Subject: a new toy robot for next season

Hello,

We'd like a remote-controlled, programmable humanoid toy robot for children from six up, to use indoors on tables and hard floors. It should travel, turn, and look as if it strides along. It should talk and sing, light its eyes, and obey both an infrared remote and a hand held in front of its chest. Head and arms must take poses and keep them. Our own people write the software.

With its arms down it may stand up to 300 mm tall, and robot, remote and batteries together should stay under 500 g. We want at least 0.15 m/s. It runs on one rechargeable 3.7 V lithium cell, for at least an hour of play, and should recharge within two and a half hours. We already buy the charging lead: 5 V, with a 3.5 x 1.35 mm barrel plug.

The remote needs at least eighteen commands, each on its own key, and should be no wider than 150 mm for small hands. It takes two AAA cells, which a child must not reach without a tool.

Children will force it. It has to meet EN 71-1, including the 0.34 N m twist on head and hands. It should also survive 10 N at a fingertip with the arm at the end of its travel, and 20 N against a knee or a foot.

We plan 200,000 a year. This is a cheap toy, and cost matters a great deal. Our factory moulds plastics and assembles by hand. Moulds with side slides are expensive for us, so please use few, and the people on the line have screwdrivers but no time for adjusting.

Kind regards,
Product manager, toys

## Design

**Striding without balancing**

The hard words in the brief are "look as if it strides". A true biped lifts a foot. With the legs 27 mm either side of the middle and about 345 g of robot, an ankle would hold 3.4 N x 27 mm = 92 mN m at every step, and it would take at least four servos plus balance sensing. That isn't a cheap toy. The opposite choice, a figure on one wheeled base, is cheap and steady, but its legs never move.

I take the middle way. Each boot is a small vehicle with its own motor, and neither leaves the floor. Both motors together make it slide, and against each other they turn it. Pulsed in turn they push one boot ahead of the other, so the thighs swing. Two motors do everything. In a turn the legs first run to their stops; will that do for you?

A stiff leg on a hip pivot would tilt its boot as it swings. The boot rolls on wheels at the heel and a roller at the toe, 54.6 mm apart, so 10° would lift one end by 54.6 x sin 10° = 9.5 mm. I therefore add a knee and a link parallel to the 50 mm thigh, which keeps the boot level. At ±10° the boots come up to 17 mm apart. A rocker in the pelvis joins the thighs, so one goes back as the other comes forward and the body stays between them.

**What a child's 20 N does to the legs**

A forward push of 20 N, 4 mm above the floor, has 84 mm of lever to the knee and squeezes the link. At full swing the link lies only 7.76 mm from the thigh's line, so it carries 20 x 84 / 7.76 = 216 N. In acetal, a 4 x 4 mm strip 50 mm long would buckle near 230 N, which is no margin. I make it 7 x 4 mm in the middle and tapered to the ends; a straight 7 x 4 strip reaches about 400 N.

Both links hang on one steel pin across the pelvis. From the seat to the middle of the link is 7.9 mm, so a 4 mm pin sees 216 x 7.9 / 6.28 = 272 MPa, and about 300 MPa when the thigh also leans on it at the end of its swing. Handbooks give drawn C10C, as modelled, only about 300 MPa, so it needs a stronger wire; a 3 mm pin would see over 600. For the hip pin the outward push is worse: 20 N x 134 mm = 2,680 N mm, over 12.3 mm³ for a 5 mm pin, is 218 MPa. At 4 mm it would yield. Both pins are pressed into the front half of the pelvis, so the legs can be hung and wired while it is open. A standard clip keeps each thigh on.

The link pin also stops the swing, in slots in the thighs. With 20 N on both knees in the same direction, each thigh's peg pushes the rocker with 20 x 50 / 9 = 111 N, and bends to about 27 MPa at its root. ABS yields near 40 MPa: no large reserve, and the root's sharp corner, not counted here, needs a radius.

**Slow wheels from a fast motor**

A size 130 brushed motor is the cheapest that fits a foot. At 3.7 V and 9,000 rpm, a 22 mm wheel driven directly would do 10 m/s. I lay the motor along the foot, turn the drive through a right angle with a 10:28 crown gear, and add three 10:26 stages. Together they give 49.2:1, 183 rpm and 0.21 m/s.

The need is small. Reaching that speed in 0.3 s takes 0.345 x 0.7 = 0.24 N, and rolling drag adds a few tenths. Each axle is rated at 16 mN m, which is 1.45 N at the tread. With the driver limited to 0.8 A I count on 48 mN m. The last gear's teeth then carry 48 / 6.5 = 7.4 N over a 2.9 mm face, roughly 17 MPa at module 0.5; acetal yields near 60. The gears turn on 2 mm steel shafts in greased moulded holes, because ball bearings would cost more than the motor's load deserves.

By my estimate the centre of mass is about 105 mm up and 20 mm ahead of the axles, so the robot tips back at about 0.2 g. The software must ramp the motors. A skid under each heel, 0.5 mm off the floor, catches a bad start after about 2°.

**Poses that stay**

Motors in neck, shoulders and elbows would add five drives and their wires. Instead the child sets the poses, and a squeezed O-ring in each joint holds them. An arm of about 23 g with its centre 50 mm out needs 11 mN m at the shoulder; I aim for 60 mN m.

Friction can't resist a child, so lugs do at neck, shoulders and wrists; the elbow has none, and how its shells stop 0.67 N m is to be worked out. At the shoulder 10 N x 100 mm = 1 N m presses the lug on its stop with about 27 MPa. The wrist's lug sees about 26 MPa at 0.34 N m. The neck's lug meets its stop with a lever of about 6.2 mm and takes 55 N.

**Shells that a line can close**

At this volume every outer shell is moulded, in ABS with 1.5 mm walls, or 1.6 mm in shin and foot. Head, torso, pelvis and limbs each split along one flat seam, so nearly all their halves draw straight from two-part moulds. The bearings of neck, shoulders and wrists lie in the seam as half holes. A boss on one half enters a sleeve on the other by 1 mm, and the same screw that closes the shell passes through, so nobody aligns anything. Walls draft 1.5°, and edges where core and cavity shut on each other lean 3.5°. Only the palms, hand backs, shoulder pegs and pelvis front need slides.

Gears, wheels, link and rocker are moulded acetal, the tyres TPE, the visor smoked polycarbonate. Pins and shafts are headed from steel wire. Small trims that a child could pick off are cemented.

**Power, wires and remote**

A 500 mAh pouch cell lies in the back, in front of a 28 mm speaker, with the charging socket and a slide switch below. With both motors at their limit, speaker and logic, the cell gives an estimated 1.9 A of its permitted 2 A; if it measures more, the driver's limit must drop. A stalled motor opens its own resettable fuse. Two thin wires per leg run through pelvis, hip, thigh and knee, held by forks so that they can be laid into open shells. Two more go up the hollow neck to the eyes. The arms have none.

The chest carries two infrared emitters and a receiver, each in its own black tube, so that only an echo off a hand connects them. The remote has twenty keys on one silicone mat with carbon pills. It is 133 mm wide, and its cell door has a captive screw.

**Putting it together**

Gearboxes go into the boots first. Then the inner thighs go on the pins, the boots are hung, and the wires are laid before the outer thighs cover them. The pelvis closes next. Head, arms and pelvis drop into the torso's back half, and the front half closes over them with four screws from behind. The same four, and two more in the main board, free the cell for a new one. There are 47 tapping screws in two lengths.

**Against the brief**

- Stride, turns, voice, eyes, remote and hand control: hardware drawn, to be tested with your software.
- Height, arms down: 260 mm of 300 mm, met.
- Mass with remote and cells: 422 g of 500 g, met.
- Speed: 0.21 m/s at 9,000 rpm with both motors running; 0.15 m/s takes 6,400 rpm, and the loaded speed is to be tested. Pulsed strictly in turn they average half, a miss: the slower boot must keep at least 0.09 m/s.
- Play time: an hour allows 0.5 A on average. Both motors working at rated torque without a pause may exceed that. Work out the mean current first; above 0.5 A the cell and its tray must grow. To be tested.
- Recharging: the socket takes your lead, met. 500 mAh at 0.33 A is 1.5 h plus the taper, about 110 minutes. To be tested.
- Poses that keep: the rings' friction is to be tested.
- Remote: 20 keys for 18 commands, 133 mm of 150 mm, tool needed for the cells, met.
- 20 N at foot or knee: met by calculation for hip pin and link; the link pin has nothing in hand without its stronger wire. The link's lower pin, ABS under the same 216 N, is to be worked out; the rocker's pegs and pivot and the moulded boots, thighs and pelvis are to be tested.
- Twist on head and hands, 10 N at a fingertip: lugs calculated at up to 27 MPa, with ABS yielding near 40; the elbow's end of travel is to be worked out, and EN 71-1 as a whole to be tested.
- Few slides, no adjusting: met, with slides in five moulds.
- Cost: not costed; to be priced for 200,000 a year before release.

The weak spot that stays open is play. Moulded fits in hip, knee and link let the body nod by an estimated 1.6° each way. Reamed or bushed joints would cure that, at a price not yet known; whether to pay it is your decision.

design.py (build123d, millimetres) builds the pieces and their assembly, and ends with product, the parts list, where each made piece names the folder of its shop programs. Its other words: bodies: what moves as one, the first standing still; joins: how the copies of a body hold; joints: a tree, each at 0 in the pose drawn; holds_by: the pair that keeps a setting, or hand, or load; flexible: thin and springy; stops: copies that meet at the end of a range; loops: pins that close a linkage; couples: gears, screws, belts and cables; followers: pushed along until they touch; rolls: how it runs on the floor; springs: their two ends; cables: drawn only; order: each copy with the way it comes from, and how far; show: about six seconds of the product at work; along: threaded on before the wire is fixed; beside: lies by the product; in_place: wound, tied or threaded where it sits; yearly: how many are made in a year; spec: the ratings, loads, sizes and flows of such a product; turn: leaves its place by turning; drives: what moves each axis; tools: tool points with their payload. Part 1 of 4:

FILE: design.py
import math
from functools import cache, partial

from build123d import *
from build123d import SkipClean


# Every shell is drawn as it lies in its mould: the seam is the XY plane, Y is up, and side = 1 or -1 is the half at +Z or -Z.
WALL = 1.5
SEAM = 0.1  # each rim stands back so far; the halves bear on their bosses
DRAFT = math.tan(math.radians(1.5))
RIB_DRAFT = math.tan(math.radians(0.7))
PIN_DRAFT = math.tan(math.radians(0.55))
SHUT_DRAFT = math.tan(math.radians(3.5))  # on the edges of windows, where the mould's halves shut on each other
CORE_POINT = 0.2  # the cone on the core of a half hole, for its diameter
RIB = 1.1
CORNER, ROOT = 0.6, 0.4  # radii inside: between two walls, and at the foot of a rib or boss
PLAY = 0.1  # a side, where mouldings run or slip
SMOOTH = math.inf  # a corner that is blended away altogether
CUT, COMMON = Mode.SUBTRACT, Mode.INTERSECT
SkipClean.clean = False  # the patches of the sculpted faces stay as they are drawn


def turned(point, degrees):
    c, s = math.cos(math.radians(degrees)), math.sin(math.radians(degrees))
    return point[0] * c - point[1] * s, point[0] * s + point[1] * c


def both(half):
    """An outline from its half at +X, given from the bottom up."""
    return [*half, *((-x, *rest) for x, *rest in reversed(half) if x)]


def oblong(x0, x1, y0, y1):
    return [(x0, y0), (x1, y0), (x1, y1), (x0, y1)]


def bar(a, b, width):
    """The outline of a strip from a to b."""
    n = Vector(b[1] - a[1], a[0] - b[0]).normalized() * (width / 2)
    return [(p[0] + s * n.X, p[1] + s * n.Y) for p, s in ((a, 1), (b, 1), (b, -1), (a, -1))]


# ---------------------------------------------------------------- skeleton and pose
WAIST_Z = 150  # origin of the torso's pieces
EAR_Z = 232  # origin of the head's pieces
SHOULDER_X, SHOULDER_Z, SHOULDER_TILT = 42.5, 204, 18
ELBOW = (-3, -33)  # from the shoulder: back, up
WRIST = (3, -35)  # from the elbow
LEG_X, HIP_Y, KNEE_Z, THIGH = 27, -6, 88, 50
STRIDE, SWING = 6, 10  # the left leg stands so far forward and the right one back; the swing from upright to each stop
ARM_POSE = {1: -6, -1: 21}  # left and right arm, forward from hanging
WRIST_POSE = {1: 30, -1: 5}  # palm turned back
NECK_TURN, SHOULDER_RANGE, ELBOW_RANGE, WRIST_TURN = 30, (-45, 120), (-8, 94), 90

# ---------------------------------------------------------------- tapping screws 2.2 in moulded bosses
SCREW, PILOT, PILOT_DEEP, SCREW_HOLE, WELL = 2.2, 1.8, 17, 2.4, 4.8  # a deep pilot also cores its boss
BOSS, SLEEVE, SPIGOT, SCREW_SEAT = 4.5, 7, 1, 2.5  # a boss enters the sleeve across the seam; the head sits so far from the seam
PEG, TIGHT = 2.5, 0.06  # a locating peg; how much smaller than its shaft a pressed bore is
STOP_HALF = 30  # half the angle of the wedges that stop shoulders and wrists
SQUEEZE = 0.85  # of the cord of a friction ring

# ---------------------------------------------------------------- head, from the ears: height, half width, face, back of the head
HEAD = [(-19, 9, 19.5, 8), (-17, 13, 23.5, 12), (-10, 17, 24.8, 16.5), (-3, 19, 26, 19), (7, 19.8, 25.3, 20.8), (14.5, 19.2, 23.8, 19), (20.5, 15.4, 19, 15), (24.3, 9.5, 12, 9), (25.6, 4, 5, 3.5)]
FACE_FULL, SKULL_FULL = 0.61, 0.5
VISOR = both([(0, -5.8), (4, -5.5), (7.5, -4.5), (10.5, -3.1), (13, -1.2), (14.1, 11.8), (6.4, 11.6), (0, 8)])
BROW_LIGHT = both([(0, 10.3), (5, 12.9), (4.2, 14)])
BROW = both([(0, 8.5), (6.8, 12.3), (5.2, 15.2)])
FACE_GUARD = both([(3.6, -17.5), (5.5, -16.3), (7.7, -15.5), (8.3, -11.8), (11, -9.7), (14.4, -7.6), (15.2, -2), (15.7, 11), (12, 11), (10, 2)])  # round the visor, and stepped at the cheeks
CHIN = both([(3, -16.7), (6.2, -14.8), (6.6, -10.6)])
VISOR_FLANGE = both([(0, -7.3), (5, -6.6), (12.6, -3), (14, 3), (14, 11), (12, 13.2), (6, 14), (4.5, 15)])
CREST = [(-19.2, 4.5, 21.2, 21.9), (-14.5, 5.8, 24.5, 25.5), (-8, 8.5, 25.5, 27.5), (-1, 8.5, 26.2, 28.2), (6, 8.3, 25.3, 27.4), (13, 5.3, 22.5, 23.7)]  # place, half width, height of edge and crown
CREST_PEGS = (-3.5, 3.5)
EAR_D, EAR_DROOP, EAR_FLANGE = 17.6, 4, 13.6
EAR_STOP, EAR_STOPS = 14.95, (-3, 6)  # ribs outside each ear's flange: their face, and their heights
EAR = [(0, 17.5), (5.8, 17), (7.4, 16), (7.5, EAR_FLANGE), (9.7, EAR_FLANGE), (9.7, 14.7), (8.7, 14.7), (8.6, 19.2), (7.4, 20.1), (6.7, 19.9), (4.7, 20.8), (4.3, 21.6), (2.1, 21.9), (2, 23.6), (1.3, 24.3), (0, 24.3)]
HEAD_SCREWS, EYE_SCREWS = [(0, 18), (0, -13)], [(-8, -8.7), (8, -8.7)]
VISOR_FOOT, VISOR_POSTS = 18.2, [(-7, -3), (7, -3), (0, 8.3)]
EYE_X, EYE_Y, DOT_PITCH, DOT = 6.6, 3.6, (3.3, 1.8), 1
LIGHT_BOX, LIGHT_BOX_X, DIFFUSER_WALL = (10.2, 7), 5.65, 0.9  # behind each eye
EYE_BOARD_Z, MASK_Z, BOARD = 9.4, 17.6, 1.6
EYE_BOARD = both([(0, -9.5), (3.3, -9.5), (3.3, -11.6), (10.5, -11.6), (12.5, -6), (12.5, 9.5)])
NECK_D, NECK_FLANGE, NECK_Y, NECK_LUG, NECK_LUG_HALF, CORD = 12, 16, -22.5, 10.5, 2.3, 1.5

# ---------------------------------------------------------------- torso, from the waist: height, half width, then the front from its flank to its middle
TORSO = [
    (2, 25, (24.8, 12), (21, 17), (13, 20.5), 21), (7, 24.7, (24.5, 12), (20.8, 17), (13, 20.5), 21),  # belt
    (7.6, 23.5, (23.3, 11.5), (19.8, 16.2), (12.5, 19.7), 20.2), (10.6, 23.7, (23.5, 11.5), (20, 16.2), (12.5, 19.9), 20.4),  # waist
    (11.4, 24.8, (24.6, 12), (21, 17.5), (13, 21.2), 21.7), (16.5, 28.7, (28.4, 12.5), (24.5, 20), (14, 23.5), 24), (21.3, 30.6, (30.3, 13), (26.6, 21.5), (15, 24.5), 24.8),  # lower ribs
    (22, 30.1, (29.8, 13), (26.1, 21), (15, 24.2), 24.7), (22.7, 30.9, (30.6, 13), (27, 21.3), (15, 24.5), 25),  # groove
    (38, 34, (33.6, 16), (28.5, 22), (15, 25.5), 26), (49, 30.4, (30.1, 15), (25.5, 20.5), (13, 24.5), 25.3), (57.5, 27.7, (27.4, 11), (22, 18.5), (11, 22), 22.5),  # chest
    (61.5, 26.2, (25.8, 7), (20, 13), (10, 17.5), 18), (62.8, 22, (21.6, 5), (17, 10), (9, 13.5), 14)]
BACK = [(15, 4, 6), (15, 4, 6), (14.2, 4, 5.6), (14.4, 4, 5.6), (15.3, 4.5, 6.2), (17.3, 6, 8), (18.5, 7, 9), (18.2, 7, 8.7), (18.7, 7, 9), (19.3, 7.5, 10), (19.3, 7.5, 8), (18.5, 8, 7), (15, 7, 6), (11, 5, 5)]  # depth, flank, shoulder
TORSO_BENDS = [0, 0, 0, 0, SMOOTH, 0, 0, 0, 1.5, SMOOTH, SMOOTH, 1]
TORSO_ROOM = [0, 3, 5, 7, 9, 10, 11, 13]  # the rows that the inside follows
COLLAR = [(16.2, 61), (23.5, 61), (22.5, 63.2), (18.2, 66)]
NECK_PLINTH, NECK_PLINTH_FRONT = 24, 18.5  # the round step under the head
HEX_PAD = both([(5.8, 12.6), (11, 19.3), (6.6, 26.4), (0, 28)])
SPINE = both([(4, 6), (5.6, 13)])
SIDE_RIB = [(13.8, 11.8), (20, 12.2), (24.6, 20.3), (15.6, 16.4), (11.8, 16)]
APRON = both([(17, -0.7), (15.5, 4), (11.3, 10)])
SHIELD_FRAME = both([(4.8, -18.4), (6, -16.6), (8.2, -15.5), (14.4, -1), (13, 2.8), (8.3, 7.3)])
APRON_Z, FRAME_Z = 22.55, 24.8
SHIELD_TOP = both([(7.3, -6), (11.3, -1.3), (8, 2.6), (5.2, 3), (4, 4.5)])
SHIELD_FOOT = both([(5.2, -14.8), (7, -12.6), (7, -5)])
SHIELD_TAB, SHIELD_SPLIT, SHIELD_THICK = both([(3.6, 1.3), (5, 2.9), (3.5, 5.2)]), -5.9, 2
SHIELD_PEGS = [(0, -9.5), (0, -2.2)]
PORT_Y, PORT_PITCH, EMITTER_PORT, RECEIVER_PORT = 38, 10, 5.2, 6
EMITTERS = [(-PORT_PITCH, PORT_Y), (PORT_PITCH, PORT_Y)]
MODE_KEY, POWER_KEY, MODE_SIDE, POWER_FLATS = (0, 47.7), (0, 19.3), 6, 7
TORSO_SCREWS, SENSOR_SCREWS, MAIN_SCREWS = [(-17, 56.5), (17, 56.5), (-19, 15.5), (19, 15.5)], [(-20, 29), (20, 29)], [(-24, 32), (24, 32)]
MODE_SEAT, POWER_SEAT, KEY_GAP, KEY_STROKE = 25.9, 24.1, 0.3, 0.25  # the keys' flanges, their free travel and the switches' stroke
KEY_FLANGE, GATE_RELIEF = 0.9, 0.4  # the power key's flange is cut back on one side, for the stub of its gate
SENSOR_Z, MAIN_Z = 15.9, -3.2  # undersides of the boards
SENSOR_BOARD = both([(11, 13), (11, 21), (23.5, 25), (23.5, 39), (13, 49), (13, 52.5)])
MAIN_BOARD = both([(14, 8), (14, 20.5), (20, 20.5), (20, 28), (27.5, 28), (27.5, 36), (20, 36), (20, 52)])
CHEST_WINDOW = both([(7, 31.6), (14.7, 33), (14.7, 43), (6.5, 53)])
EMITTER_ROOM, EMITTER_STEP, RECEIVER_ROOM, RECEIVER_STEP = 6.2, 25, oblong(-3.5, 3.5, PORT_Y - 4.8, PORT_Y + 2.8), 26.5  # in the chest plate's light tubes, and where each narrows to its port
SPEAKER_Y, SPEAKER_Z, SPEAKER_D = 38, -16.8, 28
CELL = (37, 25, 6)  # 602535 pouch cell
TRAY_FLOOR, TRAY_WALL = -11.5, 1.2
HATCH, HATCH_Z, SOCKET_AT, SWITCH_AT = oblong(-12.5, 12.5, 11.2, 19.5), -11.4, (-7, 15.3), (5.5, 15.3)  # recess for the charging socket and the switch
LUG_AT, LUG_HIGH = 210, 1.8  # the middle of the stop lug on a shoulder peg, from the back over the top
SHOULDER_D, SHOULDER_FLANGE, SHOULDER_PAD, SHOULDER_KEY, KEY_LONG = 13, 17.5, -16.4, 8, 3
PEG_COLLAR, PEG_COLLAR_Z = 16, -12.8  # it leans on the torso from outside when the arm is pushed in
# chest plate: height, then its face from the edge to the middle
CHEST = [(12, (34, 19.5), (27, 24), (15, 29.3), 30.5), (25, (34, 20), (27.5, 25.3), (15, 30.5), 31.7), (38, (34, 21.5), (28, 25.3), (15, 30), 32), (49, (34, 16.5), (25.5, 23.3), (13, 28), 29.7), (62, (32, 14), (22, 19), (11, 22.7), 23.5)]
CHEST_OUTLINE = both([(0, 29.8), (5, 29.2), (8.6, 27), (12.4, 21), (13.7, 17.6), (16.3, 17.6), (26.6, 22.4), (29.8, 38.5), (22.4, 58.4), (11.2, 57.2)])
ACCENT = [(21.4, 56.4), (12.3, 48.3), (16.6, 39), (14, 27.7), (26.9, 38.2), (26.9, 40.1)]
ACCENT_PEGS = [(19.6, 48), (21.5, 39)]
BREAST = [(13.6, 25.6), (15.8, 19.6), (25, 23.6), (27.3, 36.6)]

# ---------------------------------------------------------------- pelvis, from the hip: height, half width, front, back
PELVIS = [(-13.4, 11.3, 8, 7), (-12.2, 12.6, 13.5, 12), (-6.8, 17.2, 16.2, 15.5), (13.7, 17.2, 16.4, 16)]
STRAP, PELVIS_CREASE = oblong(-7, 7, -16, -6.2), -9  # the strap runs on under the pelvis, between two creases
COLLAR_HALF, COLLAR_DEPTH, COLLAR_TOP, COLLAR_LIP = 11, 11, 17.7, 16  # the neck of the pelvis, in the torso's floor
PELVIS_SCREWS = [(-4.6, -8.7), (4.6, -8.7)]
HIP_PIN, LINK_PIN, LINK_AT, WIRE_AT = 5, 4, (-8.5, -3.5), (0, 7.8)  # the links' pin and the wire way are placed from the hip
PIN_SEAT, TONGUE_HALF, TONGUE_LONG = 14.2, 4.8, 5.6  # both pins are pressed into the front half, whose flanks reach past the seam round the hip pin
WIRE_WAY, WIRE_NOTCH = 4.6, 3.4  # a small plug passes the one, and a pair of wires is laid into the other
ROCKER_BACK, ROCKER_ARM, ROCKER_HALF, ROCKER_PEG, ROCKER_PIVOT, ROCKER_TAIL, SPRING_POST, SPRING_Z = 9, 13, 2, 6, 6.5, 6.4, 16.3, -4.6
PIVOT_RIBS, FORK_ROOT = (-2.6, 0, 2.6), 1  # the ribs of the rocker's pivot, and the radius in its forks
PIN_POINT, PIN_END, LEAD_IN = 0.3, 3.2, 0.3  # the hip pin ends so far past the thigh's seam
CLIP_D, CLIP_GROOVE, CLIP_SLOT, CLIP_THICK, CLIP_Z = 9, 4, 0.75, 0.7, -1.1  # DIN 6799 4, from the thigh's seam
WASHER_D, WASHER_THICK = 9, 0.8  # ISO 7093 M3

# ---------------------------------------------------------------- thigh, from the hip: height, front, back, inner face
THIGH_ROWS = [(-48, -19.6, 9.5, 15.5), (-46.8, -20.3, 10.5, 16), (-38, -20.8, 13.3, 16), (-27, -20, 14.5, 16), (-24, -19.6, 14.5, 14), (-15.8, -18, 14.2, 13.8), (-11.3, -16.8, 13.8, 9.2),
              (0, -14.3, 12.8, 9.2), (8.5, -9.4, 9.2, 9.2), (12.7, -4.2, 4.2, 9)]
THIGH_FACE, THIGH_SLOPE, THIGH_WIDEST = 8.8, 7, 13.5  # the outer face at the hip, its lean, and where that ends
THIGH_SCREW, PANEL_PEG, HIP_BOSS, HIP_RIB = (3, -19), (-3, -33), 8.4, 1.3
LINK_Z, LINK_EYE, EYE_LONG, LINK_WIDE, LINK_THICK = -2.5, 6.4, 5, 7, 4  # the link lies in the inner half, close to its pin's seat
PANEL = [(-3.5, 7), (3.6, 7), (7.4, 2), (9.4, -14), (9.2, -30), (5, -37), (-5, -37), (-14, -30), (-13.8, -18.4), (-12, -17), (-10, -6), (-8.2, 2)]
PANEL_HIGH, PANEL_SLOTS = 3.4, (-19, -24, -29)
CHEEK_D, CHEEK_Z, CHEEK_TOP, KNEE_CAP = 17.6, 11.9, 16.2, 14.6

# ---------------------------------------------------------------- boot, from the floor under the knee
# shin: height, front, back, front facet's half width, edge of the chamfer (place, height), calf (place, height)
SHIN = [(20, -10.5, 34, 14, (-3, 18.5), (16, 19)), (32, -11, 35.5, 15, (-4, 20), (16, 21)), (44, -12.5, 35, 14.5, (-6.5, 18.7), (14, 21.7)), (60, -13.8, 27.5, 12, (-10, 15.3), (9, 19)),
        (72, -17, 18.5, 13, (-13, 15.7), (3, 16.8)), (80.5, -19.8, 13, 12.8, (-16, 15.7), (0, 16)), (84, -17.6, 10.5, 10.5, (-14.6, 13.2), (0, 13.7))]
SHIN_INNER = 0.94  # the inner half is so much slimmer
# foot: place, sole, top, half width, its height, top's half width
FOOT = [(-42, 7, 13.5, 7, 10, 5), (-41.3, 3, 19.5, 14.5, 10, 11), (-36.5, 2, 23.5, 21, 9.5, 14), (-26, 2, 29, 24.8, 9.5, 15.5), (-12, 2, 33, 25.2, 9.5, 16), (8, 2, 30, 24.3, 9, 17), (28, 2, 27, 23.6, 9, 17), (37, 2, 24.5, 19.5, 9, 14), (38.5, 4, 21, 11, 10, 8)]
INSTEP, INSTEP_HALF = [(-19.5, 29), (-9, 29), (-9, 42), (-14.5, 41), (-18.6, 36.5)], 8.6
BAND = [(-29.5, 31), (-25.5, 24), (-18, 17.5), (-10, 16.5), (-4, 15), (0, 11), (2, 6.5), (33, 6.5), (35, 9), (35, 17.5), (32, 15), (6, 15), (3, 17.5), (-2, 20), (-8, 21), (-15, 22), (-20.5, 26), (-24.5, 33)]
WELT = [(3.6, 4.6), (34.5, 4.6), (34.5, 6.9), (2.6, 6.9)]  # the ledge under the band, along the heel
KNUCKLE, KNUCKLE_HALF = [(-13.7, 81), (7.8, 81), (7.8, 90), (3.5, 94.5), (-10.5, 92.5), (-13.7, 89.5)], 8.5
KNEE_BORE, KNEE_TUBE, KNEE_WIRE = SLEEVE + 0.15, 9.3, 5.5  # a tube through the knuckle bears on the axle and keeps it from the wires behind
ANKLE, ANKLE_D, ANKLE_TOP, ANKLE_CAP = (10, 32), 24, 21.6, 20.4
BOOT_SCREWS = [(-32.5, 14.5), (-6, 47)]
BOOT_WALL, SHIN_RIBS, FOOT_RIBS, THIGH_RIBS = 1.6, (54, 68), (-20, 3), (-27, -38)
SHIN_FORKS, THIGH_FORKS, FORK_SLOT = list(zip((2.5, 4.5), SHIN_RIBS)), list(zip((8, 5), THIGH_RIBS)), 1  # they hold the motor's wires
WHEEL_WINDOW, ROLLER_WINDOW = 9.1, 5.4  # half their length, at their narrow ends
SKID, SKID_HALF = oblong(35, 37.4, 0.5, 3.4), 7  # under the heel, it catches a hard start after 2 degrees and takes the weight off the wheels

# ---------------------------------------------------------------- wheel drive, in the boot's frame
MODULE, PINION_TEETH, CROWN_TEETH, WHEEL_TEETH, SHIFT, BACKLASH = 0.5, 10, 28, 26, 0.3, 0.1
CENTRES = MODULE * (PINION_TEETH + WHEEL_TEETH) / 2
WHEEL_D, TYRE, WHEEL_Z, WHEEL_WIDE, HUB_LONG, SHAFT, BEARING = 22, 2, 11.3, 3.2, 5, 2, 2.1
TYRE_WIDE, TYRE_STRETCH, RIDGE_WIDE, RIDGE_HIGH = 2.3, 0.25, 0.8, 0.7  # a ridge round the rim lies in a groove of the tyre, and keeps it on both ways
TYRE_Z = WHEEL_WIDE - TYRE_WIDE / 2
CROWN_X, AXLE_ANGLE, SECOND_ANGLE = 16.8, -30, 65
CROWN_AT = (CROWN_X, WHEEL_D / 2 - turned((CENTRES, 0), AXLE_ANGLE)[1])
AXLE_AT, SECOND_AT = (tuple(a + b for a, b in zip(CROWN_AT, turned((CENTRES, 0), angle))) for angle in (AXLE_ANGLE, SECOND_ANGLE))
GEAR_FACE, PINION_FACE, AXLE_FACE, SECOND_Z, THIRD_Z, AXLE_GEAR_Z, CASE_ROOM, CASE_WALL = 1.8, 3.4, 2.9, 0.2, 3.5, 5.7, 8.9, 1.2
MOTOR_X, MOTOR_D, MOTOR_FLATS, MOTOR_LONG, MOTOR_BOSS, MOTOR_SHAFT = CROWN_X - 13.8, 20.1, 15.1, 25, 6.1, 9.5  # size 130
PINION_LONG, CROWN_FOOT, AXLE_SEAT = 4, 7.4, 2.5  # the pinion is pressed flush with its shaft's end; the axle gear's seat is larger than the wheels' knurls
CASE_SCREWS, CASE_PEGS, CASE_PEG, CASE_PAD = [(-3, 29.4), (32, 19.3)], [(-14, 15.5), (20, 28.3)], 3, 11.1
CASE_SOCKET, CASE_FIT, CASE_SLIDE = 5.4, 0.15, 0.3  # the rear peg locates the gearbox; the front one only keeps it from turning, and may lie so far either way in its slot
ROLLER_X, ROLLER_D, ROLLER_WIDE, ROLLER_PIN = -30, 10, 14, 32
STAGE, RATIO = WHEEL_TEETH / PINION_TEETH, CROWN_TEETH / PINION_TEETH * (WHEEL_TEETH / PINION_TEETH) ** 3

# ---------------------------------------------------------------- arm: height, front, back, outer face, inner face, chamfer
UPPER_ARM = [(-32.5, -4, 9, 10, 10, 2.5), (-26.4, -11, 10, 10.3, 10.3, 2.5), (-21.5, -13, 9.5, 10, 10, 2.5), (-17.5, -9.8, 8.2, 8.8, 8.8, 2.8), (-16, -6.8, 6.8, 6.6, 6.6, 3.6), (-11, -6.6, 6.6, 6.6, 6.6, 3.6),
             (-6.5, -6.5, 6.5, 10.2, 9.3, 3), (3, -6.5, 6.5, 11.2, 9.3, 3), (7.5, -5.5, 5.5, 7.6, 9.3, 2.5), (9.3, -4, 4, 5, 6.5, 2)]  # from the shoulder
FOREARM = [(-34.6, -4, 10.5, 8.5, 6.9, 2.5), (-33.5, -4.8, 11.3, 9.3, 7.3, 2.6), (-26, -6.8, 13, 11.2, 7.5, 3), (-21.5, -7.8, 14, 11.9, 10, 3.5), (-12, -8.8, 14.6, 12.2, 11.4, 4), (-6.5, -4.5, 14, 11.3, 11, 3), (-1.2, 2, 12.5, 10, 10, 2.5)]  # from the elbow
ELBOW_D, ELBOW_LUG, ELBOW_HALF, SMALL_CORD = 12.6, 4.7, 10.6, 1
ARM_SEAT, ARM_EARS, EAR_THICK = -9.3, [(-8.9, 0), (8.9, 0)], 1.6
ARM_PEG, ARM_RIBS = (0, -14), (-21.5, -17, -11, -6)
FOREARM_SCREW, FOREARM_PEG, WRIST_D, WRIST_FLANGE, WRIST_RIM, WRIST_LUG = (4.5, -25), (7.5, -12), 6, 9, 1.3, 1.6
FOREARM_PANEL = [(-2.2, -14), (9, -14), (8.5, -23), (3.5, -30.5), (-0.5, -29)]
FOREARM_LOUVRES = [bar((0.6, y), (0.6 + run, y + 0.7 * run), 1) for y, run in ((-20.5, 5.8), (-24, 5.6), (-27.5, 4.4))]
# shoulder armour: height, half depth at its mouth, flank (across, out), brow (across, out), crown
ARMOUR = [(-17.5, 9, (8.6, 7.2), (5.5, 12.3), 13.2), (-9, 13.8, (13, 12), (8.5, 22), 23.5), (-2, 15, (14.2, 13), (9.6, 22.6), 24), (6, 14.2, (13.2, 13), (9, 21.7), 23.2), (11.6, 10, (9.2, 12), (6, 20.5), 21.8), (13.6, 5, (4.6, 8), (3.5, 13.3), 14.6), (15, 3.6, (3.3, 8), (2.5, 12.2), 13.3)]
ARMOUR_MOUTH, ARMOUR_SLOT = -11.5, 5.2
ARMOUR_HEM = [(-14, -15.2), (-8, -14.8), (14, -4.2)]  # out, up
ARMOUR_PANEL = [(-14, -3.2), (3, -2.4), (8, 3.4), (7.4, 9), (-14, 11.4)]  # out, up
# hand, from the wrist: height, back
HAND, HAND_HALF, HAND_BASE = [(-32, 4), (-30.2, 15.5), (-28, 16.8), (-25.5, 19.6), (-13, 23), (-3.5, 20.5), (-0.5, 17.5)], 11.3, -12
HAND_RIM = [(-5, -0.4), (-8.3, -2.8), (-9, -6), (-6, -9), (-2, -11), (1, -15), (1, -22), (-1, -24.5), (-9, -26.8), (-10.6, -29.3), (-9.8, -31.2), (-8, -32.2)]  # out, up
HAND_PLATE, KNUCKLE_AT = both([(6.5, -21.5), (8.3, -19.5), (8.3, -7.5), (6.5, -6)]), (4, -24)
CUFF, CUFF_HIGH, KNUCKLE_D = oblong(10, 13, -14.2, -1.4), 0.4, 5.8  # the plate on each flank of the hand, and the disc below it
FINGER_GROOVE = [(-1.8, -24), (-1.8, -24.95), (-8.75, -27.1), (-10, -29.3), (-11, -29.3), (-9.4, -26)]  # between the fingers, on the palm's side
PALM = [(3.2, -0.6), (-5, -0.6), (-8.2, -2.9), (-8.9, -6), (-6, -8.9), (-2.1, -11), (0.9, -15), (0.9, -22), (-1.1, -24.4), (-9, -26.8), (-10.4, -29.3), (-9.4, -30.1), (-8.1, -28.2), (-0.1, -25.8), (2.5, -22.5), (2.5, -14.4),
        (-1, -9.7), (-5.1, -7.5), (-7.1, -5.5), (-6.7, -3.8), (-4.5, -2.2), (3.2, -2.2)]
THUMB = [(-8.2, -5), (-13.6, -12), (-12.4, -13.2), (-12.5, -16), (-10.8, -17.6), (-10.4, -19.8), (-7, -23), (-5.5, -22), (-5.6, -19.6), (-8, -16.6), (-9.2, -15.8), (-9.4, -13.4), (-5.6, -8.2)]
PALM_WEB = [(3.1, -2), (-4.6, -2), (-7.4, -4), (-7.6, -5.8), (-1.4, -10.2), (2, -14.8), (3.1, -14.8)]
FINGERS, VENT = (-4.7, 0, 4.7), (-14.5, -8)  # the lines between the fingers; the ends of the three slots
PALM_HALF, THUMB_WIDE, HAND_SCREW, PALM_SEAT, PALM_PAD = 9.3, 5.5, (0, -18), 2.7, 4

# ---------------------------------------------------------------- what stands on the boards
LED_PITCH, TACT_PINS, SWITCH_PITCH, SOCKET_PITCH, LEAD_HOLE = 2.54, (6.5, 4.5), 2.5, 4, 1
MOTOR_PLUGS, CELL_PLUG, SPEAKER_PLUG, SPEAKER_WAY = {1: (9, 22.5), -1: (-9, 22.5)}, (14.5, 46.5), (0, 28), (0, 21.8)
EYE_PLUG, SENSOR_PLUG, EYE_INLET, SENSOR_INLET = (-11.5, 48), (0, 48), (0, -3), (0, 29)
PLUG_HIGH, CELL_PLUG_HIGH, WIRE = 6.3, 8.6, 0.8  # JST SH and PH, mated

# ---------------------------------------------------------------- remote: it lies on its back, its seam in the XY plane
REMOTE = both([(0, -34), (29, -34), (35.5, -38), (57.5, -38), (66.5, -27), (58.5, 10), (62, 23.5), (53, 37.5), (31.5, 37.5), (28.5, 35.5), (0, 35.5)])[1:-1]
REMOTE_FACE = both([(48, -26.5), (55.3, -17), (46, 27), (43, 29.3)])
REMOTE_HIGH, REMOTE_DEEP, FACE_Z, MAT, WEB, KEY_TOP, REMOTE_BOARD_THICK = 5.5, 14, 3.5, 1.2, 0.3, 6.8, 1.2
REMOTE_BEVEL = 3  # round the back
CLUSTER_X, CLUSTER_Y, KEY_PITCH, KEY_WIDE = 27.7, 9.2, 15.8, 13
CLUSTER = [oblong(-5.1, 5.1, -4.2, 4.2), *([(x, up * y) for x, y in both([(5.1, 6.2), (10.9, 11.3), (9.6, 13.3)])] for up in (1, -1)),
           *([(hand * x, y) for y, x in both([(3.6, 7.1), (9, 12.4), (6.4, 15.8)])] for hand in (1, -1))]
KEYS = [*([(hand * CLUSTER_X + x, CLUSTER_Y + y) for x, y in key] for hand in (-1, 1) for key in CLUSTER),
        both([(7.5, 10.9), (9.4, 13.1), (7.4, 18.1)]), both([(0, -0.1), (8, 4.3), (8, 7), (6.8, 8.7)]), both([(6.4, -12.3), (9, -8.5), (7.2, -6.4)]),
        *(oblong(k * KEY_PITCH - KEY_WIDE / 2, k * KEY_PITCH + KEY_WIDE / 2, y, y + 5.9) for places, y in (((-1.5, 1.5), -12.3), (range(-2, 3), -20.5)) for k in places)]
KEY_CENTRES = [tuple(round((min(values) + max(values)) / 2, 1) for values in zip(*key)) for key in KEYS]
AIR_WIDE, AIR_DEEP, AIR_ROW, AIR_REACH = 1.5, 0.4, KEY_CENTRES[-1][1], 8  # grooves under the mat let the air out of each key's chamber
AIR_WAYS = [((-50, AIR_ROW), (50, AIR_ROW)), *(((x, AIR_ROW), (x, CLUSTER_Y + AIR_REACH)) for x in (-CLUSTER_X, 0, CLUSTER_X)),
            *(((x - AIR_REACH, CLUSTER_Y), (x + AIR_REACH, CLUSTER_Y)) for x in (-CLUSTER_X, CLUSTER_X))]
PILOT_LAMP, DIMPLES, REMOTE_EYE = (0, 24.8), [(49.4 + 2.7 * k, 30.2 - 3.8 * k) for k in range(3)], 29.6
REMOTE_SCREWS, REMOTE_PEGS = [(-53, -30.5), (53, -30.5), (-53, 20), (53, 20)], [(-46, -14), (46, -14)]
REMOTE_BOARD, REMOTE_RIBS = both([(45, -23), (49, -17), (45, 24), (42, 27)]), (-41, -30, 30, 41)
BAY_HALF, BAY_Y, BAY_ROOF, CELL_PITCH, AAA = (24.3, 11.2), -10.4, -1.6, 11, (10.3, 44.3)  # for two AAA cells, IEC LR03
CONTACT_THICK, CONTACT_DIMPLE, PILL = 0.3, 0.7, (4, 0.5)
DOOR_THREAD, DOOR_SCREW_LONG, DOOR_NECK, NUT = 2, 8, (1.45, 4.4), (4, 1.6)  # the waisted screw is wound through a thread in the door, which then keeps it; ISO 4032 M2


# ---------------------------------------------------------------- sculpted surfaces


def spans(points, rounds, across):
    """A polyline as straights and blends, each by its control points."""
    last, rounds = len(points) - 1, [0, *rounds, 0]

    def touch(k, other):
        way = points[other] - points[k]
        if rounds[k] != SMOOTH:
            return points[k] + way * min(rounds[k] / way.length, 0.3)
        if 0 < other < last:
            return points[k] + way / 2
        return points[k] + way * ((0.6 - points[k].Z) / way.Z if across else 0.85)

    out = []
    for k in range(last):
        if rounds[k]:
            out.append([touch(k, k - 1), points[k], touch(k, k + 1)])
        if not rounds[k] == rounds[k + 1] == SMOOTH:
            out.append([touch(k, k + 1), touch(k + 1, k)])
    return out


def shrunk(cage, wall):
    """The cage with every facet and both ends moved in by wall."""
    rows, columns = len(cage), len(cage[0])
    facets = {(i, j): (cage[i + 1][j + 1] - cage[i][j]).cross(cage[i + 1][j] - cage[i][j + 1]) for i in range(rows - 1) for j in range(columns - 1)}
    outward = math.copysign(1, sum(n.Z for n in facets.values()))
    ends = {}
    for i, inside in ((0, 1), (rows - 1, rows - 2)):
        n = (cage[i][-1] - cage[i][0]).cross(cage[i][columns // 2] - cage[i][0]).normalized()
        ends[i] = n if n.dot(sum(cage[i], Vector()) - sum(cage[inside], Vector())) > 0 else -n

    def moved(i, j):
        normals = [facets[k].normalized() * outward for k in ((i - 1, j - 1), (i - 1, j), (i, j - 1), (i, j)) if k in facets]
        planes = [(n, -wall, 1) for n in normals] + [(Vector(0, 0, 1), 0, 1e6)] * (j in (0, columns - 1)) + [(ends.get(i), -wall, 1e6)] * (i in ends)
        a, b, c = (sum((n * (n.dot(e) * weight) for n, _, weight in planes), e * 0.03) for e in (Vector(1, 0, 0), Vector(0, 1, 0), Vector(0, 0, 1)))
        want = sum((n * (d * weight) for n, d, weight in planes), Vector())
        point = cage[i][j] + Vector(want.dot(b.cross(c)), want.dot(c.cross(a)), want.dot(a.cross(b))) / a.dot(b.cross(c))
        return point - ends[i] * (ends[i].dot(point - cage[i][0]) + wall) if i in ends else point

    return [[moved(i, j) for j in range(columns)] for i in range(rows)]


def skin(sections, corners, bends, wall=0.0, side=1, along="Y", past=2.0):
    """A half body through sections (place, [(across, height), ...]) that run from rim to rim. Corners of the sections and bends between them
    are blended over the lengths given. Flanks and ends get their draft; the body reaches past the seam, and with wall it is the room inside."""
    cage = []
    for i, (place, points) in enumerate(sections):
        middle, lean = (points[0][0] + points[-1][0]) / 2, DRAFT * ((i == 0) - (i == len(sections) - 1))
        row = [(a - DRAFT * h * max(-1, min(1, (a - middle) / 2)), place + lean * h, h) for a, h in points]
        cage.append([Vector(a, b, h) if along == "Y" else Vector(b, a, h) for a, b, h in row])
    cage = shrunk(cage, wall) if wall else cage
    for row in cage:
        for rim, near in ((0, 1), (-1, -2)):
            row[rim] += (row[rim] - row[near]) * ((past + row[rim].Z) / (row[near].Z - row[rim].Z))
    across = [spans(row, corners, True) for row in cage]
    sided = lambda line: [Vector(p.X, p.Y, side * p.Z) for p in line]
    nets = [[[sided(line) for line in net] for net in zip(*(spans(line, bends, False) for line in zip(*strip)))] for strip in zip(*across)]
    faces = [Face.make_bezier_surface(net) for strip in nets for net in strip]
    caps, closers = [], []
    for k in (0, -1):
        closers.append(Edge.make_line(nets[0][k][0][k], nets[-1][k][-1][k]))
        caps.append([Edge.make_bezier(*(line[k] for line in strip[k])) for strip in nets] + closers[-1:])
    caps.append([Edge.make_bezier(*net[k]) for k in (0, -1) for net in nets[k]] + closers)
    return Solid(Shell(faces + [Face(Wire(edges)) for edges in caps])).fix()


def boxy(low, high, height, flank, shoulder, crown=0.0, lean=0.0):
    """A section with two flanks that lean in, chamfers (flank down, shoulder in) and a crowned top."""
    (in_low, in_high), middle = shoulder if isinstance(shoulder, tuple) else (shoulder, shoulder), (low + high) / 2
    return [(low, 0), (low + lean, height - flank), (low + in_low, height), (middle, height + crown), (high - in_high, height), (high - lean, height - flank), (high, 0)]


def oval(half, height, full):
    """A section for smooth corners: an ellipse at full = 0.41."""
    return both([(half, 0), (half, full * height), (full * half, height)])[::-1]


def grown(points, by):
    """A polygon with its sides moved out."""
    flat = [Vector(p[0], p[1]) for p in points]
    turn = math.copysign(1, sum(a.cross(b).Z for a, b in zip(flat, flat[1:] + flat[:1])))
    normals = [Vector((b - a).Y, -(b - a).X).normalized() * turn for a, b in zip(flat, flat[1:] + flat[:1])]
    return [p + (m + n) * (by / (1 + m.dot(n))) for p, m, n in zip(flat, normals[-1:] + normals, normals)]


def ring(points, z, by=0.0, radius=0.0):
    wire = Wire.make_polygon([(p.X, p.Y, z) for p in grown(points, by)])
    return Face(wire).fillet_2d(radius, Face(wire).vertices()).outer_wire() if radius else wire


def prism(points, z0, z1, by=0.0, draft=DRAFT, radius=0.0):
    """An outline at z0, drawn to z1 and narrowing by its draft."""
    return Solid.make_loft([ring(points, z0, by, radius), ring(points, z1, by - draft * abs(z1 - z0), radius)], ruled=True)


def post(at, d, z0, z1, draft=RIB_DRAFT):
    """A round post or hole, d across at z0 and narrowing toward z1."""
    base, height = Plane((*at, z0), x_dir=(0.6, 0.8, 0), z_dir=(0, 0, z1 - z0)), abs(z1 - z0)
    return Solid.make_cone(d / 2, d / 2 - draft * height, height, base) if draft else Solid.make_cylinder(d / 2, height, base)


def lathed(profile, at=(0, 0, 0), axis=(0, 0, 1)):
    """A profile (radius, place) revolved about an axis; where that lies in the seam, its own seam lies beside it."""
    base = Plane(at, x_dir=(0.6, 0.8, 0) if axis[2] else Vector(axis).normalized().cross(Vector(0, 0, 1)) * 0.8 + Vector(0, 0, 0.6), z_dir=axis)
    return Solid.revolve(Face(Wire.make_polygon([base.from_local_coords((r, 0, z)) for r, z in profile])), 360, Axis(at, axis))


def edges_at(shape, z):
    """The edges that lie level at a height."""
    return shape.edges().filter_by(lambda edge: all(abs((edge @ t).Z - z) < 1e-4 for t in (0, 0.3, 0.7, 1)))


def tub(body, mouth, radius):
    """A room or its outside, with all edges rounded but those of its mouth, at that height."""
    edges = body.edges() - edges_at(body, mouth)
    return body.fillet(radius, edges.filter_by(GeomType.CIRCLE) or edges)


def level(body, at, side=1):
    """The height of a body's surface over a point of the seam."""
    return max((side * p.Z for p, _ in body.find_intersection_points(Axis((at[0] + 0.001, at[1] + 0.001, 0), (0, 0, 1)))), default=0)


def draped(points, body, steps, side=1):
    """A tool that follows a body's surface: the outline at each step (height over the surface, growth), and flat at both ends."""
    heights = [level(body, p, side) for p in points]
    wires = [Wire.make_polygon([(p.X, p.Y, side * (h + rise)) for p, h in zip(grown(points, by), heights)]) for rise, by in steps]
    (below, wide), (above, narrow) = steps[0], steps[-1]
    slope = math.copysign(0.2, wide - narrow)
    return Solid.make_loft([ring(points, side * (min(heights) + below - 1), wide + slope), *wires, ring(points, side * (max(heights) + above + 4), narrow - slope)], ruled=True)


def raised(points, form, high, bevel=0.8, side=1):
    """A panel that stands high over the body form(), with bevelled edges."""
    return draped(points, form(), [(-0.8, 0.8 * bevel), (high + 0.4, -(high + 0.4) * bevel)], side) & form(-high)


def sunk(points, form, deep, bevel=0.6, side=1):
    """What a bevelled recess takes from the body form()."""
    return draped(points, form(), [(-deep - 0.4, -(deep + 0.4) * bevel), (0.8, 0.8 * bevel)], side) - form(deep)


def beyond(side, z=SEAM):
    """All that lies across the seam."""
    return Solid.make_box(400, 400, 100, Plane((-200, -200, z - 100 if side > 0 else -z)))


def one(first, *others):
    return first.fuse(*others) if others else first


def swept(points, half):
    """A side view (out, up) drawn straight across X."""
    return Solid.extrude(Face(Wire.make_polygon([(-half, y, z) for z, y in points])), (2 * half, 0, 0))


def mirrored(points):
    return [(-x, y) for x, y in points]


def hexagon(flats, at=(0, 0)):
    return [tuple(a + b for a, b in zip(at, turned((flats / math.sqrt(3), 0), 60 * k))) for k in range(6)]


def square(wide, at=(0, 0)):
    return oblong(at[0] - wide / 2, at[0] + wide / 2, at[1] - wide / 2, at[1] + wide / 2)


def slot(a, b, wide, z0, z1, draft=0.0):
    """A long hole from a to b, wide across at z0 and narrowing toward z1."""
    middle, run = (Vector(a) + Vector(b)) / 2, Vector(b) - Vector(a)
    outline, less = oblong(-run.length / 2 - wide / 2, run.length / 2 + wide / 2, -wide / 2, wide / 2), draft * abs(z1 - z0)
    mouth, end = (Pos(middle) * Rot(0, 0, math.degrees(math.atan2(run.Y, run.X))) * ring(outline, z, by, wide / 2 + by - 0.02) for z, by in ((z0, 0), (z1, -less)))
    return Solid.make_loft([mouth, end], ruled=True) if draft else Solid.extrude(Face(mouth), (0, 0, z1 - z0))


# ---------------------------------------------------------------- what closes a pair of shells
REACH = 40  # bosses and ribs run on until they meet the wall


def hollow(side, rooms, inside=()):
    """What is taken from a half body: all across the seam, and its rooms less the bosses and ribs in them."""
    room = beyond(side).fuse(*rooms)
    return room.cut(*inside) if inside else room


def boss(at, side, start=-SPIGOT, d=BOSS):
    return post(at, d, side * start, side * REACH, -RIB_DRAFT)


def sleeve(at, side):
    return boss(at, side, SEAM, SLEEVE)


def rib(points, side, start=SEAM):
    return prism(points, side * start, side * REACH, draft=-RIB_DRAFT)


COVE = [(-0.1, 0.9), (0.2, 0.2), (0.9, -0.1)]  # a fillet's section, from inside the rib to inside the wall: out from the flank, in from the wall
COVE_REACH = COVE[-1][0] - 0.05


def cove(room, flank):
    """The space inside the fillet between a rib's flank (a plane, its Y away from the seam) and the wall of a room."""
    wires = []
    for out, inset in COVE:
        plane = flank.offset(out)
        wall = Wire((room & Face.make_rect(200, 200, plane)).edges().filter_by(lambda edge: plane.to_local_coords(edge @ 0.5).Y > -1.9))
        points = [plane.to_local_coords(p) for p in wall.positions([k / 60 for k in range(61)])]
        points = points if points[0].X < points[-1].X else points[::-1]
        middle, half, high = (points[0].X + points[-1].X) / 2, (points[-1].X - points[0].X) / 2, max(p.Y for p in points)
        points = [plane.from_local_coords((middle + (p.X - middle) * (1 - inset / half), p.Y * (1 - inset / high))) for p in points]
        wires.append(Wire([Edge.make_spline(points, parameters=list(range(61))), Edge.make_line(points[-1], points[0])]))
    return Solid.make_loft(wires)


def cross_rib(room, y, side, start, span=(-REACH, REACH), thick=RIB):
    """A rib across a room, from y to y + thick, with a fillet on both flanks."""
    flanks = [Plane((0, at - way * RIB_DRAFT * start, 0), x_dir=(-way * side, 0, 0), z_dir=(0, way, -side * RIB_DRAFT)) for at, way in ((y, -1), (y + thick, 1))]
    return rib(oblong(*span, y, y + thick), side, start) + rib(oblong(*span, y - COVE_REACH, y + thick + COVE_REACH), side, start).cut(*(cove(room, flank) for flank in flanks))


def pilot(at, side, end, start=-SPIGOT):
    return post(at, PILOT, side * (start - 0.5), side * min(end, start + PILOT_DEEP), PIN_DRAFT)


def well(at, side):
    """Through a sleeve: the socket for the boss with its lead-in, the screw's hole, and the way in for its head."""
    socket = BOSS / 2 + PLAY
    return lathed([(0, -0.5), (socket + 0.3, -0.5), (socket + 0.3, SEAM), (socket, SEAM + 0.3), (socket, SPIGOT), (SCREW_HOLE / 2, SPIGOT), (SCREW_HOLE / 2, SCREW_SEAT), (WELL / 2, SCREW_SEAT), (WELL / 2 + RIB_DRAFT * REACH, REACH), (0, REACH)], (*at, 0), (0, 0, side))

def bore(d, z0, z1, at=(0, 0), draft=0.0):
    """A hole from z0, where it has a lead-in, to z1. With draft it narrows toward z1, and is d across at its narrow end."""
    step, taper = math.copysign(LEAD_IN, z1 - z0), draft * abs(z1 - z0)
    mouth, end = d / 2 + max(taper, 0), d / 2 - min(taper, 0)
    return lathed([(0, z0 - step), (mouth + LEAD_IN, z0 - step), (mouth + LEAD_IN, z0), (mouth, z0 + step), (end, z1), (0, z1)], (*at, 0))


def wedge(section, middle, side, near, far):
    """A stop rib whose flanks point at an axis in the seam; section(low, high, draft) gives its outline at a depth."""
    flanks = [math.tan(math.radians(middle + s * STOP_HALF)) for s in (-1, 1)]
    return Solid.make_loft([ring(section(*(depth * t for t in flanks), RIB_DRAFT * depth), side * depth) for depth in (near, far)], ruled=True)


def swivel(d, cord, at, axis, land, reach):
    """A bearing in the seam: from at, the seat of the friction ring and then the bore through the wall. Outside, its core ends in a cone."""
    seat = d / 2 + cord * SQUEEZE
    return lathed([(0, -0.5), (seat, -0.5), (seat, land), (d / 2 + PLAY, land), (d / 2 + PLAY, reach), (0, reach + CORE_POINT * d)], at, axis)


# ---------------------------------------------------------------- outer forms; with wall, the rooms inside them


@cache
def head_form(side, wall=0.0):
    sections = [(y, oval(half, front, FACE_FULL) if side > 0 else oval(half, back, SKULL_FULL)) for y, half, front, back in HEAD]
    return skin(sections, [SMOOTH] * 4, [SMOOTH] * (len(HEAD) - 2), wall, side)


@cache
def crest_form(wall=0.0):
    sections = [(y, both([(half + 2.5, 0), (half, edge - 16), (0.5 * half, crown - 16)])[::-1]) for y, half, edge, crown in CREST]
    return skin(sections, [0.5, SMOOTH, SMOOTH, 0.5], [SMOOTH] * (len(CREST) - 2), wall).translate((0, 0, 16))


@cache
def torso_form(side, wall=0.0, plain=False):
    rows = TORSO_ROOM if plain else range(len(TORSO))
    front = [(y, both([(half, 0), *face, (0, middle)])[::-1]) for y, half, *face, middle in TORSO]
    back = [(row[0], boxy(-row[1], row[1], *size, lean=0.2)) for row, size in zip(TORSO, BACK)]
    corners = [1.2, 1.5, SMOOTH, SMOOTH, SMOOTH, 1.5, 1.2] if side > 0 else [1.5, 2, 0, 2, 1.5]
    return skin([(front if side > 0 else back)[k] for k in rows], corners, [TORSO_BENDS[k - 1] for k in rows[1:-1]], wall, side)


@cache
def chest_form(wall=0.0):
    sections = [(y, both([(edge[0] + 2, 0), edge, *face, (0, middle)])[::-1]) for y, edge, *face, middle in CHEST]
    return skin(sections, [0, *[SMOOTH] * 5, 0], [SMOOTH] * 3, wall)


@cache
def pelvis_form(side, wall=0.0):
    sections = [(y, boxy(-half, half, front if side > 0 else back, 2.5, 2.5)) for y, half, front, back in PELVIS]
    return skin(sections, [1, 1, 0, 1, 1], [1.5, 2], wall, side)


def thigh_face(y):
    return min(THIGH_FACE - y * math.tan(math.radians(THIGH_SLOPE)), THIGH_WIDEST) - 2.2 * (y > 10)


@cache
def thigh_form(side, wall=0.0):
    sections = [(y, boxy(front, back, thigh_face(y) if side > 0 else inner, min(3.4, 0.3 * thigh_face(y)), min(3.2, (back - front) / 4), lean=0.4)) for y, front, back, inner in THIGH_ROWS]
    bends = [0, SMOOTH, 0.5, 0.5, 0.5, 0.5, SMOOTH, SMOOTH]
    rows = [k for k in range(len(sections)) if k != 1 or not wall]
    return skin([sections[k] for k in rows], [0.5, 0.5, 0, 1, 1], [bends[k - 1] for k in rows[1:-1]], wall, side)


@cache
def shin_form(side, wall=0.0):
    sections = [(y, [(front, 0), (front + 0.6, facet), edge, calf, (back - 1.5, 0.72 * calf[1]), (back, 0)]) for y, front, back, facet, edge, calf in SHIN]
    slim = 1 if side > 0 else SHIN_INNER
    return skin([(y, [(x, h * slim) for x, h in points]) for y, points in sections], [0.6, 0.6, SMOOTH, SMOOTH], [SMOOTH] * 4 + [0.4], wall, side)


@cache
def foot_form(side, wall=0.0):
    sections = [(x, [(sole, 0), (sole, 0.86 * half), (belly, half), (belly + 0.72 * (top - belly), (half + deck) / 2 + 1), (top - 0.3, 0.62 * deck), (top, 0)]) for x, sole, top, half, belly, deck in FOOT]
    return skin(sections, [1.5, 2, SMOOTH, SMOOTH], [SMOOTH] * (len(FOOT) - 2), wall, side, along="X")


def limb_sections(rows, side):
    return [(y, boxy(front, back, outer if side > 0 else inner, edge, edge, crown=0.15 if side > 0 else 0, lean=0.2)) for y, front, back, outer, inner, edge in rows]


@cache
def upper_arm_form(side, wall=0.0):
    return skin(limb_sections(UPPER_ARM, side), [1.2, 1.2, SMOOTH, 1.2, 1.2], [0.5, 1.2, 1, 0.5, 1.5, 1.5, SMOOTH, 1], wall, side)


@cache
def forearm_form(side, wall=0.0):
    rows = [k for k in range(len(FOREARM)) if k != 1 or wall <= 0]
    return skin(limb_sections([FOREARM[k] for k in rows], side), [0.8, 0.8, SMOOTH, 0.8, 0.8], [0.4, 2, 2, 1, 1][7 - len(rows):], wall, side)


@cache
def armour_form(wall=0.0):
    sections = [(y, both([(half, 0), flank, brow, (0, crown)])[::-1]) for y, half, flank, brow, crown in ARMOUR]
    return skin(sections, [SMOOTH, 1.5, SMOOTH, 1.5, SMOOTH], [SMOOTH, SMOOTH, SMOOTH, 1.5, 0.3], wall).translate((0, 0, ARMOUR_MOUTH))


@cache
def hand_form(wall=0.0):
    sections = [(y, boxy(-HAND_HALF, HAND_HALF, back, 1.6, 1.6, crown=0.3)) for y, back in HAND]
    return skin(sections, [0.6, 0.6, SMOOTH, 0.6, 0.6], [0.6, 0.6, 1, 2, 1.5], wall).translate((0, 0, HAND_BASE))


# ---------------------------------------------------------------- head
def ear_axis(hand):
    return (*turned((hand, 0), -hand * EAR_DROOP), 0)


def head_neck():
    """The hollow peg under the head, with the flange that the torso traps."""
    r = NECK_D / 2
    return lathed([(0, -18), (r, -18), (r, NECK_Y), (NECK_FLANGE / 2, NECK_Y - 0.05), (NECK_FLANGE / 2, NECK_Y - WALL + 0.1), (0, NECK_Y - WALL - 0.1)], axis=(0, 1, 0))


def neck_lug():
    """Its flanks lie flat on the torso's stops."""
    half = lambda z: NECK_LUG_HALF + (NECK_LUG - z) * math.tan(math.radians(NECK_TURN))
    return Solid.make_loft([ring(oblong(-half(z), half(z), NECK_Y - WALL + less, NECK_Y - less), z) for z, less in ((6, 0.11), (NECK_LUG, 0.16))], ruled=True)


def head_notches():
    """The half holes in the head's seam: wire way, ears and the crest's pegs."""
    tube = lambda r, a, b: [(0, a), (r, a), (r, b), (0, b + 2 * r * CORE_POINT)]
    return [lathed(tube(NECK_D / 2 - WALL, 16.9, 26), axis=(0, -1, 0)), *(lathed(tube(EAR_D / 2, 13.5, 21), axis=ear_axis(hand)) for hand in (1, -1)),
            *(lathed(tube(PEG / 2 + 0.05, 23, 27), (x, 0, 0), (0, 1, 0)) for x in CREST_PEGS)]


def ear_seats():
    """Room for the ears' flanges."""
    return [lathed([(0, EAR_FLANGE - PLAY), (9.8, EAR_FLANGE - PLAY), (9.8, 14.8), (0, 14.8)], axis=ear_axis(hand)) for hand in (1, -1)]


def ear_stops(side):
    """They keep the ears' flanges against the backing."""
    outlines = [bar((EAR_STOP, y), (REACH, y), RIB) for y in EAR_STOPS]
    return [rib([turned((hand * x, y), -hand * EAR_DROOP) for x, y in outline], side) for outline in outlines for hand in (1, -1)]


def visor_windows(play=0.0):
    return [prism(outline, 10, 30, by=-play - 0.2, draft=-0.015) for outline in (VISOR, BROW_LIGHT)]


@cache
def make_head_front():
    face = partial(head_form, 1)
    with BuildPart() as head:
        add(face())
        add([raised(BROW, face, 0.6), face(-0.5) & prism(FACE_GUARD, 5, 28, by=0.6, draft=0.03, radius=0.8), head_neck()])
        add(face(-0.9) & prism(CHIN, 15, 27, by=0.5, draft=0.06, radius=0.8))
        add(neck_lug())
        posts = [boss(at, 1, EYE_BOARD_Z + BOARD + RIB) for at in EYE_SCREWS]
        add(hollow(1, [face(WALL)], [*(boss(at, 1) for at in HEAD_SCREWS), *posts, *ear_stops(1)]), mode=CUT)
        add([*head_notches(), *visor_windows()], mode=CUT)
        add([*ear_seats(), *(pilot(at, 1, 16) for at in HEAD_SCREWS), *(pilot(at, 1, 20, EYE_BOARD_Z + BOARD + RIB) for at in EYE_SCREWS)], mode=CUT)
    return head.part


@cache
def make_head_back():
    with BuildPart() as head:
        add([head_form(-1), head_neck()])
        backing = [[turned((hand * x, y), -hand * EAR_DROOP) for x, y in oblong(EAR_FLANGE - 1.45, EAR_FLANGE - 0.25, -9, 9)] for hand in (1, -1)]  # behind the ears
        add(hollow(-1, [head_form(-1, WALL)], [*(sleeve(at, -1) for at in HEAD_SCREWS), *(rib(outline, -1, -1.9) for outline in backing), *ear_stops(-1)]), mode=CUT)
        add([*head_notches(), *(well(at, -1) for at in HEAD_SCREWS)], mode=CUT)
        add(ear_seats(), mode=CUT)
    return head.part


def visor_blank():
    return prism(VISOR_FLANGE, VISOR_FOOT, 30, by=-0.1, draft=0.015)


@cache
def make_visor():
    with BuildPart() as visor:
        add(head_form(1, WALL + 0.05) & visor_blank())  # flange
        add([head_form(1, 0.5) & prism(outline, VISOR_FOOT, 30, by=-2 * PLAY, draft=0.015) for outline in (VISOR, BROW_LIGHT)])
        add(head_form(1, WALL + 1.45), mode=CUT)
    return visor.part


MASK_BOX, LIGHT_BOX_OUTLINE = oblong(-11.8, 11.8, EYE_Y - 4.6, EYE_Y + 4.6), oblong(-LIGHT_BOX[0] / 2, LIGHT_BOX[0] / 2, -LIGHT_BOX[1] / 2, LIGHT_BOX[1] / 2)


def mask_cells(less=0.0):
    z = EYE_BOARD_Z + BOARD
    cell = tub(prism(LIGHT_BOX_OUTLINE, z - 1, MASK_Z - RIB + less, by=less), z - 1, CORNER)
    return [cell.translate((hand * LIGHT_BOX_X, EYE_Y, 0)) for hand in (1, -1)]


@cache
def make_eye_mask():
    """A light box for each eye, with three rows of three holes."""
    z = EYE_BOARD_Z + BOARD
    with BuildPart() as mask:
        add(prism(EYE_BOARD, z, z + RIB, radius=0.5))
        add(prism(MASK_BOX, z + 0.5, MASK_Z, by=0.1, radius=1))
        fillet(mask.edges(Select.NEW), ROOT)
        add([post(at, 2.2, z + 0.5, 26) & head_form(1, WALL + 1.52) for at in VISOR_POSTS])  # they hold the visor in
        add(mask_cells(), mode=CUT)
        reach = LIGHT_BOX[1] / 2 + GATE_RELIEF  # pockets for the stubs of the diffusers' gates, either way round
        add([prism(oblong(x - 1.5, x + 1.5, EYE_Y - reach, EYE_Y + reach), z - 1, z + 1.4) for x in (-LIGHT_BOX_X, LIGHT_BOX_X)], mode=CUT)
        with BuildSketch(Plane.XY.offset(z)):
            with Locations((-EYE_X, EYE_Y), (EYE_X, EYE_Y)), GridLocations(*DOT_PITCH, 3, 3):
                Circle(DOT / 2)
            with Locations(*EYE_SCREWS):
                Circle(SCREW_HOLE / 2)
        extrude(amount=10, mode=CUT)
    return mask.part


DIFFUSER_HIGH = MASK_Z - RIB - EYE_BOARD_Z - BOARD - 0.05


def diffuser_channel():
    half = LIGHT_BOX[1] / 2 - 1.5 * PLAY - DIFFUSER_WALL
    return prism(oblong(-LIGHT_BOX[0], LIGHT_BOX[0], -half, half), -1, DIFFUSER_HIGH - DIFFUSER_WALL, by=SHUT_DRAFT, draft=SHUT_DRAFT)


@cache
def make_eye_diffuser():
    """An opal bridge over an eye's three LEDs; it lies against all nine holes and glows behind them."""
    with BuildPart() as diffuser:
        add(tub(prism(LIGHT_BOX_OUTLINE, 0, DIFFUSER_HIGH, by=-1.5 * PLAY), 0, CORNER - PLAY))
        add(diffuser_channel(), mode=CUT)
    return diffuser.part


@cache
def make_crest():
    """Drawn upright: Z is up and Y back."""
    with BuildPart() as crest:
        add(crest_form())
        for side in (1, -1):
            add(head_form(side, -0.05).rotate(Axis.X, 90), mode=CUT)
        add([post((x, 0), PEG, 26.5, 22.8) for x in CREST_PEGS])
    return crest.part


@cache
def make_ear_cap():
    with BuildPart() as ear:
        with BuildSketch(Plane.XZ):
            Polygon(*EAR, align=None)
        revolve(axis=Axis.Z)
        add(post((0, 0), 6, 17, 20.2, 0.1), mode=CUT)  # cored behind the knob
    return ear.part


# ---------------------------------------------------------------- torso
SHOULDER = (SHOULDER_X, SHOULDER_Z - WAIST_Z)
NECK_PAD = EAR_Z - WAIST_Z + NECK_Y + PLAY  # the underside of the neck's bearing


def on_shoulder(hand, points):
    """Points given along and across a shoulder's axis, in the torso's frame."""
    return [(hand * (SHOULDER[0] + x), SHOULDER[1] + y) for x, y in (turned(p, SHOULDER_TILT) for p in points)]


def torso_ribs(side):
    """Pads for the bearings of neck and shoulders, and in the back the wedges behind the shoulders' flanges that stop their lugs."""
    back = SHOULDER_PAD - WALL - 4 * PLAY
    pads = [prism(on_shoulder(hand, oblong(SHOULDER_PAD, -13.9, -9.3, 8.6)), side * SEAM, side * REACH, draft=-0.009) for hand in (1, -1)]
    section = lambda hand, low, high, draft: on_shoulder(hand, oblong(back - WALL - draft, back + draft, low, high))
    stops = [wedge(partial(section, hand), LUG_AT - 180 - sum(SHOULDER_RANGE) / 2, -1, 3.5, 20) for hand in (1, -1) if side < 0]
    return [*pads, *stops, prism(oblong(-9.5, 9.5, NECK_PAD + 0.05, 62), side * SEAM, side * REACH, draft=-0.009)]


def torso_notches(side):
    shoulders = [swivel(SHOULDER_D, CORD, (*on_shoulder(hand, [(SHOULDER_PAD, 0)])[0], 0), (hand * math.cos(math.radians(SHOULDER_TILT)), math.sin(math.radians(SHOULDER_TILT)), 0), CORD + 0.2, 4.5) for hand in (1, -1)]
    floor = prism(oblong(-COLLAR_HALF - PLAY, COLLAR_HALF + PLAY, 0.5, 4.3), side * (COLLAR_DEPTH + PLAY) - HIP_Y, -side * 2, by=0.05 * (side < 0), draft=-0.009 if side > 0 else -SHUT_DRAFT)
    return [*shoulders, swivel(NECK_D, CORD, (0, NECK_PAD, 0), (0, 1, 0), CORD + 0.2, 4.5), floor]


def collar_fins(side):
    """The ridges beside the neck."""
    fins = [[(hand * x, y) for x, y in COLLAR] for hand in (1, -1)]
    tip = lambda fin: [(x * 0.95, 60.2 + (y - 61) * (0.35 if side > 0 else 0.9)) for x, y in fin]
    return [Solid.make_loft([ring(fin, -side * 1.5), ring(tip(fin), 12 if side > 0 else -9, -0.3)], ruled=True) for fin in fins]
